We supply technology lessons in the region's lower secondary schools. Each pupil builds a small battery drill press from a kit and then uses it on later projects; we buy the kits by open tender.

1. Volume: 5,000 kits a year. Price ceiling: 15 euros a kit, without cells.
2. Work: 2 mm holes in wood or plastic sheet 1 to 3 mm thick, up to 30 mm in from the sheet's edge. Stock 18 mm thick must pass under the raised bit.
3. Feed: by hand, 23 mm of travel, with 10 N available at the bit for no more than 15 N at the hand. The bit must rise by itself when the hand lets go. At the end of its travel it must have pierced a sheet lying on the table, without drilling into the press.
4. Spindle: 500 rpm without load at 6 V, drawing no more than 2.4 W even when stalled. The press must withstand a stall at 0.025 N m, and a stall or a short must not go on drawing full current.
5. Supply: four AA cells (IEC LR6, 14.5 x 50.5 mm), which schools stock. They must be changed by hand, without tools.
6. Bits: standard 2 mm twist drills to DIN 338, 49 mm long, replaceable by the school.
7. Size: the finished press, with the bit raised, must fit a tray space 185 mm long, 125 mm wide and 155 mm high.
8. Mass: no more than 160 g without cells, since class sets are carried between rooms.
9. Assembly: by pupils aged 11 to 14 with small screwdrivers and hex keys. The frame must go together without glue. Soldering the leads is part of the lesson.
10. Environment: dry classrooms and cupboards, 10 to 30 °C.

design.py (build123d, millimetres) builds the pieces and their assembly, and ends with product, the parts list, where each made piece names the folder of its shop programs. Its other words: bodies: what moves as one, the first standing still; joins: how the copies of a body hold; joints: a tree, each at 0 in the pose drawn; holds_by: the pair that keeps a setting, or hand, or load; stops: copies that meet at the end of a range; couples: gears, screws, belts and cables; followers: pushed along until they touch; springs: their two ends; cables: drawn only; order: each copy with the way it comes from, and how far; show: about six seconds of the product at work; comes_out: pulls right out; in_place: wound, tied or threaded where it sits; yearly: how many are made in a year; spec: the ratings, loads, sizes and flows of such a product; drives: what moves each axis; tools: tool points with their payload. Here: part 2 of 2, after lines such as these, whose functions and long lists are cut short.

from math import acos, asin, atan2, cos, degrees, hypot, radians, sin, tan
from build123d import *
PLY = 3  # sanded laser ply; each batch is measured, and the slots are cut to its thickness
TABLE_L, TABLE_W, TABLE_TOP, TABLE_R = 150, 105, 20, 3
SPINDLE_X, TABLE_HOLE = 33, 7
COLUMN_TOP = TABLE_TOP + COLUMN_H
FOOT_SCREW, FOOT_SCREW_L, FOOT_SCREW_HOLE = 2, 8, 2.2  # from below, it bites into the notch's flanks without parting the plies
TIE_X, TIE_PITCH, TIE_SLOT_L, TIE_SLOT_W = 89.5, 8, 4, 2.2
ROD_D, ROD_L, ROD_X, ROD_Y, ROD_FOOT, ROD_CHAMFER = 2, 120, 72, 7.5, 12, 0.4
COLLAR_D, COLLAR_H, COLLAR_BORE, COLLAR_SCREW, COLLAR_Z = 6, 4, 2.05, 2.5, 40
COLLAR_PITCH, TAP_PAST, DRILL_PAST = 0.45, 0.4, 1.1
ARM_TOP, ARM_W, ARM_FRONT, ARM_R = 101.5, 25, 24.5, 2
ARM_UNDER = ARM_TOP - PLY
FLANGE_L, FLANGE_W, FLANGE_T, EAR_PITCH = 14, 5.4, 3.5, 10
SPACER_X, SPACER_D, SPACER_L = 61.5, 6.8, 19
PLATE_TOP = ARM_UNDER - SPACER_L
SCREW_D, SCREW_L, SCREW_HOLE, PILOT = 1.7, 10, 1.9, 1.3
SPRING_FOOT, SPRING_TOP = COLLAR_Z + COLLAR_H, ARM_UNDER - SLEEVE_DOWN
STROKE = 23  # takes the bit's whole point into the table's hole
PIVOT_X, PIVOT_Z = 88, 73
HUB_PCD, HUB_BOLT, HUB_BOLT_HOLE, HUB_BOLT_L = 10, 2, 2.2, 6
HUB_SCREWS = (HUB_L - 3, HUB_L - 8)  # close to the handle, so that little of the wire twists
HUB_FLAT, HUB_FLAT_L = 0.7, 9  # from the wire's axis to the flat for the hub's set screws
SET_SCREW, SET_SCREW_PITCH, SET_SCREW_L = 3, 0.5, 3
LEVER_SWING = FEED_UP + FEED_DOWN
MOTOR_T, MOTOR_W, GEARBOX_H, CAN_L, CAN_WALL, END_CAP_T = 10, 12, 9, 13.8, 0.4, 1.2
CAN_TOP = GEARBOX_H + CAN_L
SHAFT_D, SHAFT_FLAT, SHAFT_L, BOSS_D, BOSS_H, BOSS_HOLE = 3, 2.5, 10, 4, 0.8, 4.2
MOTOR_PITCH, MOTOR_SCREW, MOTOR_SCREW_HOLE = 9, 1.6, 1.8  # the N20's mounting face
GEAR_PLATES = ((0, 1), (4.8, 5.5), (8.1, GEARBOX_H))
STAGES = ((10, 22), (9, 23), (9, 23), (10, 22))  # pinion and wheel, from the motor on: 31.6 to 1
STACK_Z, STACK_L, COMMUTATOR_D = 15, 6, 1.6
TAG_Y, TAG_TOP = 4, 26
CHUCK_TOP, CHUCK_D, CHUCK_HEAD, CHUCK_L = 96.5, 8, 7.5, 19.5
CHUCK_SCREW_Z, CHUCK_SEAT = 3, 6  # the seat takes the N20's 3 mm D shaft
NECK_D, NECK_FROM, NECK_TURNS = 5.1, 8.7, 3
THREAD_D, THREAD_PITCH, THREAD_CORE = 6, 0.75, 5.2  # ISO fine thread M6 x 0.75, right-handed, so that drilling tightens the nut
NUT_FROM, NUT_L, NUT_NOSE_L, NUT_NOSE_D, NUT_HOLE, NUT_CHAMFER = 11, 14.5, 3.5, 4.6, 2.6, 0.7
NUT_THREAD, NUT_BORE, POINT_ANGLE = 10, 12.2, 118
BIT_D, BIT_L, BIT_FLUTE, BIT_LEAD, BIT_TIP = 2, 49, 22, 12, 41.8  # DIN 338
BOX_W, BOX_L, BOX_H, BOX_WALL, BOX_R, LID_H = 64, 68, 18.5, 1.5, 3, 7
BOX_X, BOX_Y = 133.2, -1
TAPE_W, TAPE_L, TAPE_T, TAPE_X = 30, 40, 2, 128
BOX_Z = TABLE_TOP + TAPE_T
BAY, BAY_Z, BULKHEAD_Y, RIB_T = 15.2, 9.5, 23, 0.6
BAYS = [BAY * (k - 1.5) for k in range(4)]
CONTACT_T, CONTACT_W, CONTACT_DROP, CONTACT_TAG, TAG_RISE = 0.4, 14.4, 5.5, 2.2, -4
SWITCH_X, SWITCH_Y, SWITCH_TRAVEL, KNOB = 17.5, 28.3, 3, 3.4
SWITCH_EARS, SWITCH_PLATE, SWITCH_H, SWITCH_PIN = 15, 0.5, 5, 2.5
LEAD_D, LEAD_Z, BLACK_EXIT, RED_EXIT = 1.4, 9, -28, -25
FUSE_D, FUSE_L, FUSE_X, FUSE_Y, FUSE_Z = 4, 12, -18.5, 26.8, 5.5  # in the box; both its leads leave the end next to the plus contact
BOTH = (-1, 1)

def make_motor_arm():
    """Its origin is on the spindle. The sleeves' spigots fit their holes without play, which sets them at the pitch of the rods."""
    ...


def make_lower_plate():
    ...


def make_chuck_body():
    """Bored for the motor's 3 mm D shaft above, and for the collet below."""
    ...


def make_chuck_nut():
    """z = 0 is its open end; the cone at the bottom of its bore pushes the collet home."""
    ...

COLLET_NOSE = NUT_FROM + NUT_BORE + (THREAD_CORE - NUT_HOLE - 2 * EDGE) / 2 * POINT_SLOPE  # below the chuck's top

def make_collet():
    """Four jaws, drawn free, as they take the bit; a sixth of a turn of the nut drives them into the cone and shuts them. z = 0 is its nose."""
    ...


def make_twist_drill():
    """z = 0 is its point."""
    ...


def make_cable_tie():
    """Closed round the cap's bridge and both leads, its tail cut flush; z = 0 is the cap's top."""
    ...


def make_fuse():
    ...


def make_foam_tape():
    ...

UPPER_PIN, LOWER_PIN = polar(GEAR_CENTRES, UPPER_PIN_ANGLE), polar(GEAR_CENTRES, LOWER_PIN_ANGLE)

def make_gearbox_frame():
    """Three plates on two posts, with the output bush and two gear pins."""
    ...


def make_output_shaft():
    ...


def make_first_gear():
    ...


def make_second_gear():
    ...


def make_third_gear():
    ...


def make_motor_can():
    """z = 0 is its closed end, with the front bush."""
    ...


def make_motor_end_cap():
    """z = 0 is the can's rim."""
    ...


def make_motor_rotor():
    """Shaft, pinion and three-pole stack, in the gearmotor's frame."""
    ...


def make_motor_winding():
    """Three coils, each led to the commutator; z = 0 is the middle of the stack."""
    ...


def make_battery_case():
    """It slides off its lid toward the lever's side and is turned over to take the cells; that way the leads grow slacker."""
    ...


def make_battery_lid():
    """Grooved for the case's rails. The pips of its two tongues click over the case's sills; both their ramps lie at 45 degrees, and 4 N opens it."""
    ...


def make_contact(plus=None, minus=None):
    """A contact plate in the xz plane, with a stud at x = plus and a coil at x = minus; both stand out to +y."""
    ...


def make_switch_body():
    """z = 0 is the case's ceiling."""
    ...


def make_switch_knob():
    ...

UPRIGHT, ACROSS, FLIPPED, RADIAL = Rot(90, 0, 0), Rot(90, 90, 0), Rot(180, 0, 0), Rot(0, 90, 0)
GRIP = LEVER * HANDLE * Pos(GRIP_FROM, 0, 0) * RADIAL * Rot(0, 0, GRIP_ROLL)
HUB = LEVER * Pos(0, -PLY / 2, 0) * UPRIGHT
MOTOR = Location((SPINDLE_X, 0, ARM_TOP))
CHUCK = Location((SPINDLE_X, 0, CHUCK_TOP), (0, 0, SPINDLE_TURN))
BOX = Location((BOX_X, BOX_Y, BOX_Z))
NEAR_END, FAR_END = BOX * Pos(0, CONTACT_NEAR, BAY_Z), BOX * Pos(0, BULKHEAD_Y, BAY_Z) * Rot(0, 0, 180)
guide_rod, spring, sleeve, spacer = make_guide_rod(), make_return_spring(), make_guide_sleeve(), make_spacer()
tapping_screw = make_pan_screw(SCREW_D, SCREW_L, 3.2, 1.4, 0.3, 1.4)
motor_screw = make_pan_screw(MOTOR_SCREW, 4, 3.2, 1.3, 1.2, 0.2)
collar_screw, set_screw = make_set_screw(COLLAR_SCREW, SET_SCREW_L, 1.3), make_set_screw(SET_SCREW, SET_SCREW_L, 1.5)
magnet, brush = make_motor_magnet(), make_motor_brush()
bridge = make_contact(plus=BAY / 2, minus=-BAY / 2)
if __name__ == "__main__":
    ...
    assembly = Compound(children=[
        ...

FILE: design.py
        *[HUB * Pos(HUB_FLAT + SET_SCREW_L, 0, z) * RADIAL * set_screw for z in HUB_SCREWS],  # Hub set screw
        Location((SPINDLE_X, 0, ARM_UNDER)) * make_motor_arm(),  # Motor arm-1
        *[Location((ROD_X, s * ROD_Y, ARM_UNDER)) * sleeve for s in BOTH],  # Guide sleeve
        *[Location((SPACER_X, s * ROD_Y, PLATE_TOP)) * spacer for s in BOTH],  # Spacer
        Location((SPACER_X, 0, PLATE_TOP - PLY)) * make_lower_plate(),  # Lower plate-1
        *[Location((x, s * ROD_Y, ARM_TOP)) * tapping_screw for x in (ROD_X - EAR_PITCH / 2, ROD_X + EAR_PITCH / 2, SPACER_X) for s in BOTH],  # Carriage screw
        *[Location((SPACER_X, s * ROD_Y, PLATE_TOP - PLY)) * FLIPPED * tapping_screw for s in BOTH],  # Plate screw
        *[MOTOR * Pos(0, s * MOTOR_PITCH / 2, -PLY) * FLIPPED * motor_screw for s in BOTH],  # Motor screw
        MOTOR * make_gearbox_frame(),  # Gearbox frame-1
        MOTOR * make_output_shaft(),  # Output shaft-1
        MOTOR * Pos(UPPER_PIN) * make_first_gear(),  # First gear-1
        MOTOR * make_second_gear(),  # Second gear-1
        MOTOR * Pos(LOWER_PIN) * make_third_gear(),  # Third gear-1
        MOTOR * Pos(0, 0, GEARBOX_H) * make_motor_can(),  # Motor can-1
        *[MOTOR * Location((0, 0, GEARBOX_H + 2), (0, 0, turn)) * magnet for turn in (0, 180)],  # Motor magnet
        MOTOR * Pos(0, 0, CAN_TOP) * make_motor_end_cap(),  # Motor end cap-1
        *[MOTOR * Location((0, 0, CAN_TOP), (0, 0, turn)) * brush for turn in (0, 180)],  # Motor brush
        MOTOR * make_motor_rotor(),  # Motor rotor-1
        MOTOR * Pos(0, 0, STACK_Z) * make_motor_winding(),  # Motor winding-1
        CHUCK * make_chuck_body(),  # Chuck body-1
        CHUCK * Pos(SHAFT_FLAT - SHAFT_D / 2 + SET_SCREW_L, 0, -CHUCK_SCREW_Z) * RADIAL * set_screw,  # Chuck screw-1
        CHUCK * Pos(0, 0, -COLLET_NOSE) * make_collet(),  # Collet-1
        CHUCK * Pos(0, 0, -NUT_FROM) * make_chuck_nut(),  # Chuck nut-1
        Location((SPINDLE_X, 0, BIT_TIP)) * make_twist_drill(),  # Twist drill-1
        Location((TIE_X, 0, COLUMN_TOP + PLY)) * make_cable_tie(),  # Cable tie-1
        BOX * Pos(FUSE_X, FUSE_Y, FUSE_Z) * RADIAL * make_fuse(),  # Fuse-1
        Location((TAPE_X, BOX_Y, TABLE_TOP)) * make_foam_tape(),  # Foam tape-1
        BOX * make_battery_lid(),  # Battery lid-1
        BOX * make_battery_case(),  # Battery case-1
        *[NEAR_END * Pos(s * BAY, 0, 0) * bridge for s in BOTH],  # Bridge contact
        FAR_END * make_contact(plus=-BAY / 2, minus=BAY / 2),  # Middle contact-1
        FAR_END * Pos(-BAYS[0], 0, 0) * make_contact(plus=0),  # Plus contact-1
        FAR_END * Pos(-BAYS[3], 0, 0) * make_contact(minus=0),  # Minus contact-1
        BOX * Pos(SWITCH_X + SWITCH_TRAVEL / 2, SWITCH_Y, BOX_H - BOX_WALL) * make_switch_body(),  # Switch body-1
        BOX * Pos(SWITCH_X, SWITCH_Y, BOX_H - BOX_WALL) * make_switch_knob(),  # Switch knob-1
    ])


# ---------------------------------------------------------------- product

def copies(name, count, first=1):
    return [f"{name}-{k}" for k in range(first, first + count)]


def made(folder, material, finish, **more):
    return {"folder": folder, "material": material, "finish": finish, **more}


def unit(name, material, finish, grams, **more):
    return {"bought": name, "material": material, "finish": finish, "grams": grams, **more}


def step(names, way, travel):
    return {"put": [names] if isinstance(names, str) else names, "from": list(way), "travel": travel}


def in_box(x, y, z):
    return [BOX_X + x, BOX_Y + y, BOX_Z + z]


def way(place, axis=(0, 0, 1)):
    return list((place * Pos(axis)).position - place.position)


GEARMOTOR = "micro metal gear motor N20 with open spur gearbox, 6 V, 0.4 A, 500 rpm"
BATTERY_BOX = "battery holder with lid and switch 4 x AA, 68 x 64 x 18.5, 6 V, clear"
MINI_CHUCK = "mini collet chuck, brass, 8 x 25.5, bore 3 mm, with 2 mm collet"
SHAFT_RETAINER = "push-on shaft retainer for 2 mm model axles, 5.5 x 2.2, polyethylene"
WOOD, WIRE = "plywood", "stainless spring steel 301"
UP, DOWN, FRONT, REAR, NEAR, FAR = [0, 0, 1], [0, 0, -1], [-1, 0, 0], [1, 0, 0], [0, -1, 0], [0, 1, 0]
STATOR = ["Gearbox frame-1", "Motor can-1", "Motor end cap-1", *copies("Motor magnet", 2), *copies("Motor brush", 2)]
ROTOR = ["Motor rotor-1", "Motor winding-1"]
GEARS = ["First gear-1", "Second gear-1", "Third gear-1", "Output shaft-1"]
CHUCK_PARTS = ["Chuck body-1", "Collet-1", "Chuck nut-1"]
CASE_PARTS = ["Battery case-1", *copies("Bridge contact", 2), "Middle contact-1", "Plus contact-1", "Minus contact-1", "Switch body-1", "Fuse-1"]
TIE_Z = COLUMN_TOP + PLY + LEAD_D / 2 + 0.1
TAG_Z = ARM_TOP + TAG_TOP - 0.6
PIN_Z = BOX_H - BOX_WALL - SWITCH_H - SWITCH_PIN

product = {
    "name": "Plywood mini drill press kit",
    "yearly": 5000,
    "pieces": {
        **{name: made(name.lower().replace(" ", "_"), "plywood", WOOD) for name in
           ("Table", "Long skirt", "End skirt", "Column side", "Column web", "Cap", "Handle post", "Motor arm", "Lower plate", "Feed arm")},
        **{name: made(name.lower().replace(" ", "_"), WIRE, "stainless steel") for name in ("Guide rod", "Cross rod", "Lever")},
        "Return spring": made("return_spring", "stainless steel 304", "stainless steel"),
        "Guide sleeve": made("guide_sleeve", "acetal (POM)", "white plastic"),
        "Spacer": made("spacer", "PA6", "white plastic"),
        "Grip": made("grip", "HDPE", "white plastic"),
        "Feed hub": made("feed_hub", "brass C360", "brass"),
        "Retainer": unit(SHAFT_RETAINER, "HDPE", "#d4d2ca plastic", 0.04),
        "Orange retainer": unit(SHAFT_RETAINER + ", orange", "HDPE", "#f2a81d plastic", 0.04),
        "Collar": unit("set collar 2 x 6 x 4, tapped M2.5, nickel-plated brass", "brass", "nickel", 0.7, threads=[
            {"male": False, "d": COLLAR_SCREW, "pitch": COLLAR_PITCH, "from": [COLLAR_D / 2, 0, COLLAR_H / 2], "to": [-TAP_PAST, 0, COLLAR_H / 2]}]),
        "Chuck body": unit(MINI_CHUCK, "brass", "brass", 4.2, threads=[
            {"male": True, "d": THREAD_D, "pitch": THREAD_PITCH, "from": [0, 0, -CHUCK_L], "to": [0, 0, -NECK_FROM]},
            {"male": False, "d": SET_SCREW, "pitch": SET_SCREW_PITCH, "from": [CHUCK_D / 2, 0, -CHUCK_SCREW_Z], "to": [0, 0, -CHUCK_SCREW_Z]}]),
        "Chuck nut": unit(MINI_CHUCK, "brass", "brass", 2.5, threads=[
            {"male": False, "d": THREAD_D, "pitch": THREAD_PITCH, "from": [0, 0, 0], "to": [0, 0, -NUT_THREAD]}]),
        "Collet": unit(MINI_CHUCK, "brass", "brass", 0.7, flexible=True),
        "Twist drill": unit("twist drill 2 x 49, HSS, DIN 338", "steel", "#5b524b steel", 1),
        "Carriage screw": {"bought": f"TAPPING {SCREW_D}x{SCREW_L}"},
        "Plate screw": {"bought": f"TAPPING {SCREW_D}x{SCREW_L}"},
        "Column screw": {"bought": f"TAPPING {FOOT_SCREW}x{FOOT_SCREW_L}"},
        "Motor screw": {"bought": "ISO7045 M1.6x4"},
        "Hub screw": {"bought": f"ISO7045 M{HUB_BOLT}x{HUB_BOLT_L}"},
        "Collar screw": {"bought": "ISO4026 M2.5x3", "finish": "blackened steel"},
        "Chuck screw": {"bought": "ISO4026 M3x3", "finish": "blackened steel"},
        "Hub set screw": {"bought": "ISO4026 M3x3", "finish": "blackened steel"},
        "Cable tie": unit("miniature cable tie 2 x 100, nylon, 36 N", "pa66", "white plastic", 0.1, flexible=True),
        "Fuse": unit("resettable PTC fuse, 0.12 A hold, 0.24 A trip, 16 V, in heat-shrink sleeve", "polyolefin", "black plastic", 0.2),
        "Foam tape": unit("double-sided foam tape pad 30 x 40 x 2", "foam", "white foam", 0.2),
        "Gearbox frame": unit(GEARMOTOR, "brass", "brass", 2.4, threads=[
            {"male": False, "d": MOTOR_SCREW, "pitch": 0.35, "from": [0, s * MOTOR_PITCH / 2, 0], "to": [0, s * MOTOR_PITCH / 2, GEAR_PLATES[0][1]]} for s in BOTH]),
        "Output shaft": unit(GEARMOTOR, "steel", "steel", 0.7),
        **{name: unit(GEARMOTOR, "steel", "#55524e steel", 0.1) for name in ("First gear", "Second gear", "Third gear")},
        "Motor can": unit(GEARMOTOR, "steel", "zinc steel", 2.1),
        "Motor magnet": unit(GEARMOTOR, "ferrite", "dark grey paint", 0.55),
        "Motor end cap": unit(GEARMOTOR, "pa66", "black plastic", 0.2),
        "Motor brush": unit(GEARMOTOR, "phosphor bronze", "tin", 0.03),
        "Motor rotor": unit(GEARMOTOR, "steel", "steel", 1.2),
        "Motor winding": unit(GEARMOTOR, "copper", "copper", 0.8),
        "Battery case": unit(BATTERY_BOX, "PS", "clear", 13),
        "Battery lid": unit(BATTERY_BOX, "PS", "clear", 8),
        "Bridge contact": unit(BATTERY_BOX, "steel", "nickel", 1.2),
        "Middle contact": unit(BATTERY_BOX, "steel", "nickel", 1.2),
        "Plus contact": unit(BATTERY_BOX, "steel", "nickel", 0.5),
        "Minus contact": unit(BATTERY_BOX, "steel", "nickel", 0.5),
        "Switch body": unit(BATTERY_BOX, "steel", "nickel", 0.8),
        "Switch knob": unit(BATTERY_BOX, "pa66", "black plastic", 0.1),
    },
    "bodies": {
        "frame": ["Table-1"],
        "lever": ["Lever-1", "Grip-1", "Feed arm-1", "Feed hub-1", *copies("Hub screw", 2), *copies("Hub set screw", 2),
                  *copies("Collar", 2, 3), *copies("Collar screw", 2, 3)],
        "carriage": ["Motor arm-1", "Lower plate-1", *copies("Guide sleeve", 2), *copies("Spacer", 2), *copies("Carriage screw", 6),
                     *copies("Plate screw", 2), *copies("Motor screw", 2), *STATOR],
        "spindle": ["Output shaft-1", *CHUCK_PARTS, "Chuck screw-1", "Twist drill-1"],
        "third gear": ["Third gear-1"],
        "second gear": ["Second gear-1"],
        "first gear": ["First gear-1"],
        "rotor": ROTOR,
        "case": CASE_PARTS,
        "knob": ["Switch knob-1"],
    },
    "joins": [
        *[[long, end, "press"] for long in copies("Long skirt", 2) for end in copies("End skirt", 2)],
        *[[name, "Table-1", "press"] for name in (*copies("Long skirt", 2), *copies("End skirt", 2), *copies("Column side", 2), "Column web-1", "Handle post-1")],
        *[["Column web-1", side, "press"] for side in copies("Column side", 2)],
        *[[name, "Cap-1", "press"] for name in (*copies("Column side", 2), "Column web-1")],
        *[[ring, rod, "press"] for ring, rod in zip(copies("Retainer", 4), 2 * copies("Guide rod", 2))],
        *[[ring, "Cross rod-1", "press"] for ring in copies("Orange retainer", 2)],
        ["Grip-1", "Lever-1", "press"],
        ["Collet-1", "Twist drill-1", "clamp"],
        # The pad is self-adhesive on both faces; no glue is applied
        ["Foam tape-1", "Table-1", "glue"],
        ["Foam tape-1", "Battery lid-1", "glue"],
        ["Cable tie-1", "Cap-1", "tie"],
    ],
    "joints": [
        {"name": "lever", "type": "hinge", "on": "frame", "moves": "lever", "at": [PIVOT_X, 0, PIVOT_Z], "axis": NEAR, "range": [0, round(LEVER_SWING, 1)]},
        {"name": "feed", "type": "slide", "on": "frame", "moves": "carriage", "at": [ROD_X, 0, ARM_UNDER], "axis": DOWN, "range": [0, STROKE]},
        {"name": "spindle", "type": "hinge", "on": "carriage", "moves": "spindle", "at": [SPINDLE_X, 0, ARM_TOP], "axis": DOWN},
        *[{"name": name, "type": "hinge", "on": "carriage", "moves": name, "at": [SPINDLE_X + x, y, ARM_TOP + z], "axis": DOWN}
          for name, (x, y), z in (("third gear", LOWER_PIN, 3), ("second gear", (0, 0), 4), ("first gear", UPPER_PIN, 7), ("rotor", (0, 0), GEARBOX_H))],
        {"name": "battery case", "type": "slide", "on": "frame", "moves": "case", "at": in_box(0, 0, LID_H), "axis": NEAR,
         "range": [0, BOX_L], "comes_out": True, "holds_by": ["Battery case-1", "Battery lid-1"]},
        {"name": "switch", "type": "slide", "on": "case", "moves": "knob", "at": in_box(SWITCH_X, SWITCH_Y, BOX_H), "axis": REAR,
         "range": [0, SWITCH_TRAVEL], "holds_by": ["Switch knob-1", "Switch body-1"]},
    ],
    "stops": [
        {"joint": "lever", "at": 0, "between": ["Feed arm-1", "Cross rod-1"]},
        {"joint": "lever", "at": round(LEVER_SWING, 1), "between": ["Feed arm-1", "Cross rod-1"]},
    ],
    "followers": [{"joint": "feed", "between": ["Lower plate-1", "Feed arm-1"], "toward": -1}],
    "couples": [
        {"follows": follows, "drive": drive, "ratio": -wheel / pinion, "between": [small, large]}
        for follows, drive, (pinion, wheel), small, large in zip(
            ("rotor", "first gear", "second gear", "third gear"), ("first gear", "second gear", "third gear", "spindle"),
            STAGES, ("Motor rotor-1", *GEARS), GEARS)][::-1],
    "springs": [{"copy": name, "from": ["frame", [ROD_X, s * ROD_Y, SPRING_FOOT]], "to": ["carriage", [ROD_X, s * ROD_Y, SPRING_TOP]]}
                for name, s in zip(copies("Return spring", 2), BOTH)],
    # 500 rpm is the speed without load, and the peak is the stall torque, both with 6 V at the motor's tags.
    "drives": [{"joint": "spindle", "by": ["Motor can-1", "Motor rotor-1"], "rated": 0.006, "peak": 0.025, "speed": 3000, "brake": False}],
    "tools": [{"on": "Twist drill-1", "at": [SPINDLE_X, 0, BIT_TIP], "payload_kg": 0}],
    # One rail: 6 V from the four AA cells that the user puts in. The motor takes 0.12 A at its rated torque, which the fuse holds.
    # Stalled it takes 0.4 A, or 0.32 A behind the fuse's 3 ohms and the cells; the fuse trips at 0.24 A, and so on a stall or a short.
    # Plus contact, fuse, red lead, motor, black lead, slide switch, link, minus contact. The switch is the only stop.
    # The leads are 26 AWG, 260 mm long, and soldered so that the bit turns clockwise from above
    "cables": [
        {"d": 1, "finish": "red plastic", "through": [
            ["case", in_box(BAYS[0], BULKHEAD_Y + CONTACT_TAG, BAY_Z + TAG_RISE), [1, 0.7, -0.4]],
            ["case", in_box(FUSE_X, FUSE_Y, FUSE_Z - FUSE_D / 4), REAR]]},
        {"d": LEAD_D, "finish": "red plastic", "through": [
            ["case", in_box(FUSE_X, FUSE_Y, FUSE_Z + FUSE_D / 4), [-1, 0, 0.3]],
            ["case", in_box(RED_EXIT + 1.6, FUSE_Y + 2, LEAD_Z - 0.7), [-0.8, 1, 0.4]],
            ["case", in_box(RED_EXIT, BOX_L / 2 - 1, LEAD_Z), FAR],
            ["case", [108.5, 39, 39], UP],
            ["frame", [103, 24, 55], [-0.4, -0.8, 0.5]],
            ["frame", [96, 12, 72], [-0.2, -0.1, 1]],
            ["frame", [93.5, 10, 86], UP],
            ["frame", [94.5, 10, 110], [0.2, 0, 1]],
            ["frame", [99, 8, 124], [0.1, -0.5, 1]],
            ["frame", [96.5, 1.8, 129.3], [-1, -0.9, 0.1]],
            ["frame", [TIE_X, -LEAD_D / 2, TIE_Z], FRONT],
            ["frame", [TIE_X - 1.5, -LEAD_D / 2, TIE_Z], FRONT],
            ["frame", [74.5, -11, 133.5], [-1, -0.5, -0.1]],
            ["carriage", [51.5, -12.5, 118.5], [-1, 0.1, 0]],
            ["carriage", [SPINDLE_X + 0.8, -TAG_Y, TAG_Z], [-1, 0.3, 0.2]]]},
        {"d": LEAD_D, "finish": "black plastic", "through": [
            ["case", in_box(SWITCH_X + SWITCH_TRAVEL / 2, SWITCH_Y, PIN_Z), [-1, 0, -0.6]],
            ["case", in_box(0, SWITCH_Y - 2, LEAD_Z - 1), FRONT],
            ["case", in_box(BLACK_EXIT + 7, SWITCH_Y - 3, LEAD_Z + 2), FRONT],
            ["case", in_box(BLACK_EXIT, BOX_L / 2 - 1, LEAD_Z), FAR],
            ["case", [104.5, 39, 39], UP],
            ["frame", [100.5, 24, 59], [-0.2, -0.8, 0.5]],
            ["frame", [97, 16, 67], [-0.5, -0.4, 0.7]],
            ["frame", [91, 14, 77], [-0.3, -0.1, 1]],
            ["frame", [88.3, 13.5, 95], UP],
            ["frame", [91, 13, 110], [0.4, -0.1, 1]],
            ["frame", [98.5, 10, 124], [0.1, -0.5, 1]],
            ["frame", [96, 3.2, 129.3], [-1, -0.9, 0.1]],
            ["frame", [TIE_X, LEAD_D / 2, TIE_Z], FRONT],
            ["frame", [TIE_X - 1.5, LEAD_D / 2, TIE_Z], FRONT],
            ["frame", [69, -16, 138], [-1, -0.5, -0.3]],
            ["carriage", [47, -10, 128], [-1, 1, 0]],
            ["carriage", [SPINDLE_X + 0.8, TAG_Y, TAG_Z], [-1, 0.3, 0]]]},
        {"d": 1, "finish": "black plastic", "through": [
            ["case", in_box(BAYS[3], BULKHEAD_Y + CONTACT_TAG, BAY_Z + TAG_RISE), [-0.2, 1, 0.6]],
            ["case", in_box(SWITCH_X + 1.5 * SWITCH_TRAVEL, SWITCH_Y, PIN_Z), [-0.2, 0.7, 1]]]},
    ],
    "order": [
        step("End skirt-1", UP, 30),
        step("Long skirt-1", NEAR, 10),
        step("End skirt-2", FAR, 10),
        step("Long skirt-2", FAR, 10),
        step("Table-1", UP, 10),
        step("Handle post-1", UP, 10),
        {"group": "feed arm", "steps": [step("Feed hub-1", NEAR, 10), step("Feed arm-1", FAR, 10), step(copies("Hub screw", 2), FAR, 10)]},
        {"group": "handle", "steps": [step("Lever-1", UP, 10), step("Grip-1", way(GRIP), 20), step("Collar-3", FAR, 60), step("Collar screw-3", UP, 10)]},
        # The lever is built up on the near wall while the column is open: the hub slides down to the wall, and its screws meet the flat in full view.
        {"group": "column", "steps": [
            step("Column side-1", UP, 10),
            step("@handle", NEAR, 55),
            step("@feed arm", FAR, 50),
            step(copies("Hub set screw", 2), way(HUB, REAR), 10),
            {"put": ["Column web-1"], "path": [[0, PLY + 1, 0], [-30, 0, 0]]},
            step("Column side-2", FAR, 12),
            step("Collar-4", FAR, 12),
            step("Collar screw-4", UP, 10),
            step("Cross rod-1", FAR, 55),
            step("Orange retainer-1", NEAR, 8),
            step("Orange retainer-2", FAR, 8)]},
        step("@column", UP, 10),
        step(copies("Column screw", 2), DOWN, 25),
        {"group": "head", "steps": [
            step("Motor arm-1", UP, 10),
            step(copies("Guide sleeve", 2), DOWN, 10),
            step(copies("Carriage screw", 4), UP, 15),
            step([*STATOR, *ROTOR, *GEARS], UP, 20),
            step(copies("Motor screw", 2), DOWN, 15),
            step(CHUCK_PARTS, DOWN, 15),
            step("Chuck screw-1", way(CHUCK, REAR), 15),
            step("Twist drill-1", DOWN, 25),
            step(copies("Guide rod", 2), UP, 125),
            step(copies("Return spring", 2), DOWN, 80),
            step(copies("Collar", 2), DOWN, 40),
            step(copies("Collar screw", 2), FRONT, 10),
            step(copies("Retainer", 2), DOWN, 15)]},
        {"put": ["@head"], "path": [[0, 0, 9], [-90, 0, 0]]},
        step(copies("Retainer", 2, 3), DOWN, 20),
        step("Cap-1", UP, 12),
        {"group": "yoke", "steps": [step("Lower plate-1", UP, 10), step(copies("Spacer", 2), UP, 15), step(copies("Plate screw", 2), DOWN, 15)]},
        {"put": ["@yoke"], "path": [[-12, 0, 0], [0, 50, 0]]},
        step(copies("Carriage screw", 2, 5), UP, 15),
        step("Foam tape-1", UP, 10),
        step(["Battery lid-1", *CASE_PARTS, "Switch knob-1"], UP, 20),
        {"put": ["Cable tie-1"], "in_place": "tied"},
    ],
    "show": [
        {"move": {"switch": SWITCH_TRAVEL}, "seconds": 0.5},
        {"move": {"spindle": 720}, "seconds": 0.8, "steady": True},
        {"move": {"spindle": 2700, "lever": round(LEVER_SWING, 1)}, "seconds": 2.2, "steady": True},
        {"move": {"spindle": 3240}, "seconds": 0.6, "steady": True},
        {"move": {"spindle": 4680, "lever": 0}, "seconds": 1.6, "steady": True},
        {"move": {"switch": 0}, "seconds": 0.5},
    ],
    "spec": {
        "size": [165, 105, 130], "grams": 142, "volts": 6, "watts": 2.4,
        "work": [{"drive": "lever", "by": "finger", "out": "feed", "travel": STROKE, "newtons": 10}],
        "loads": [{"joint": "lever", "newtons": 10}, {"joint": "spindle", "newton_metres": 0.025}],
    },
}
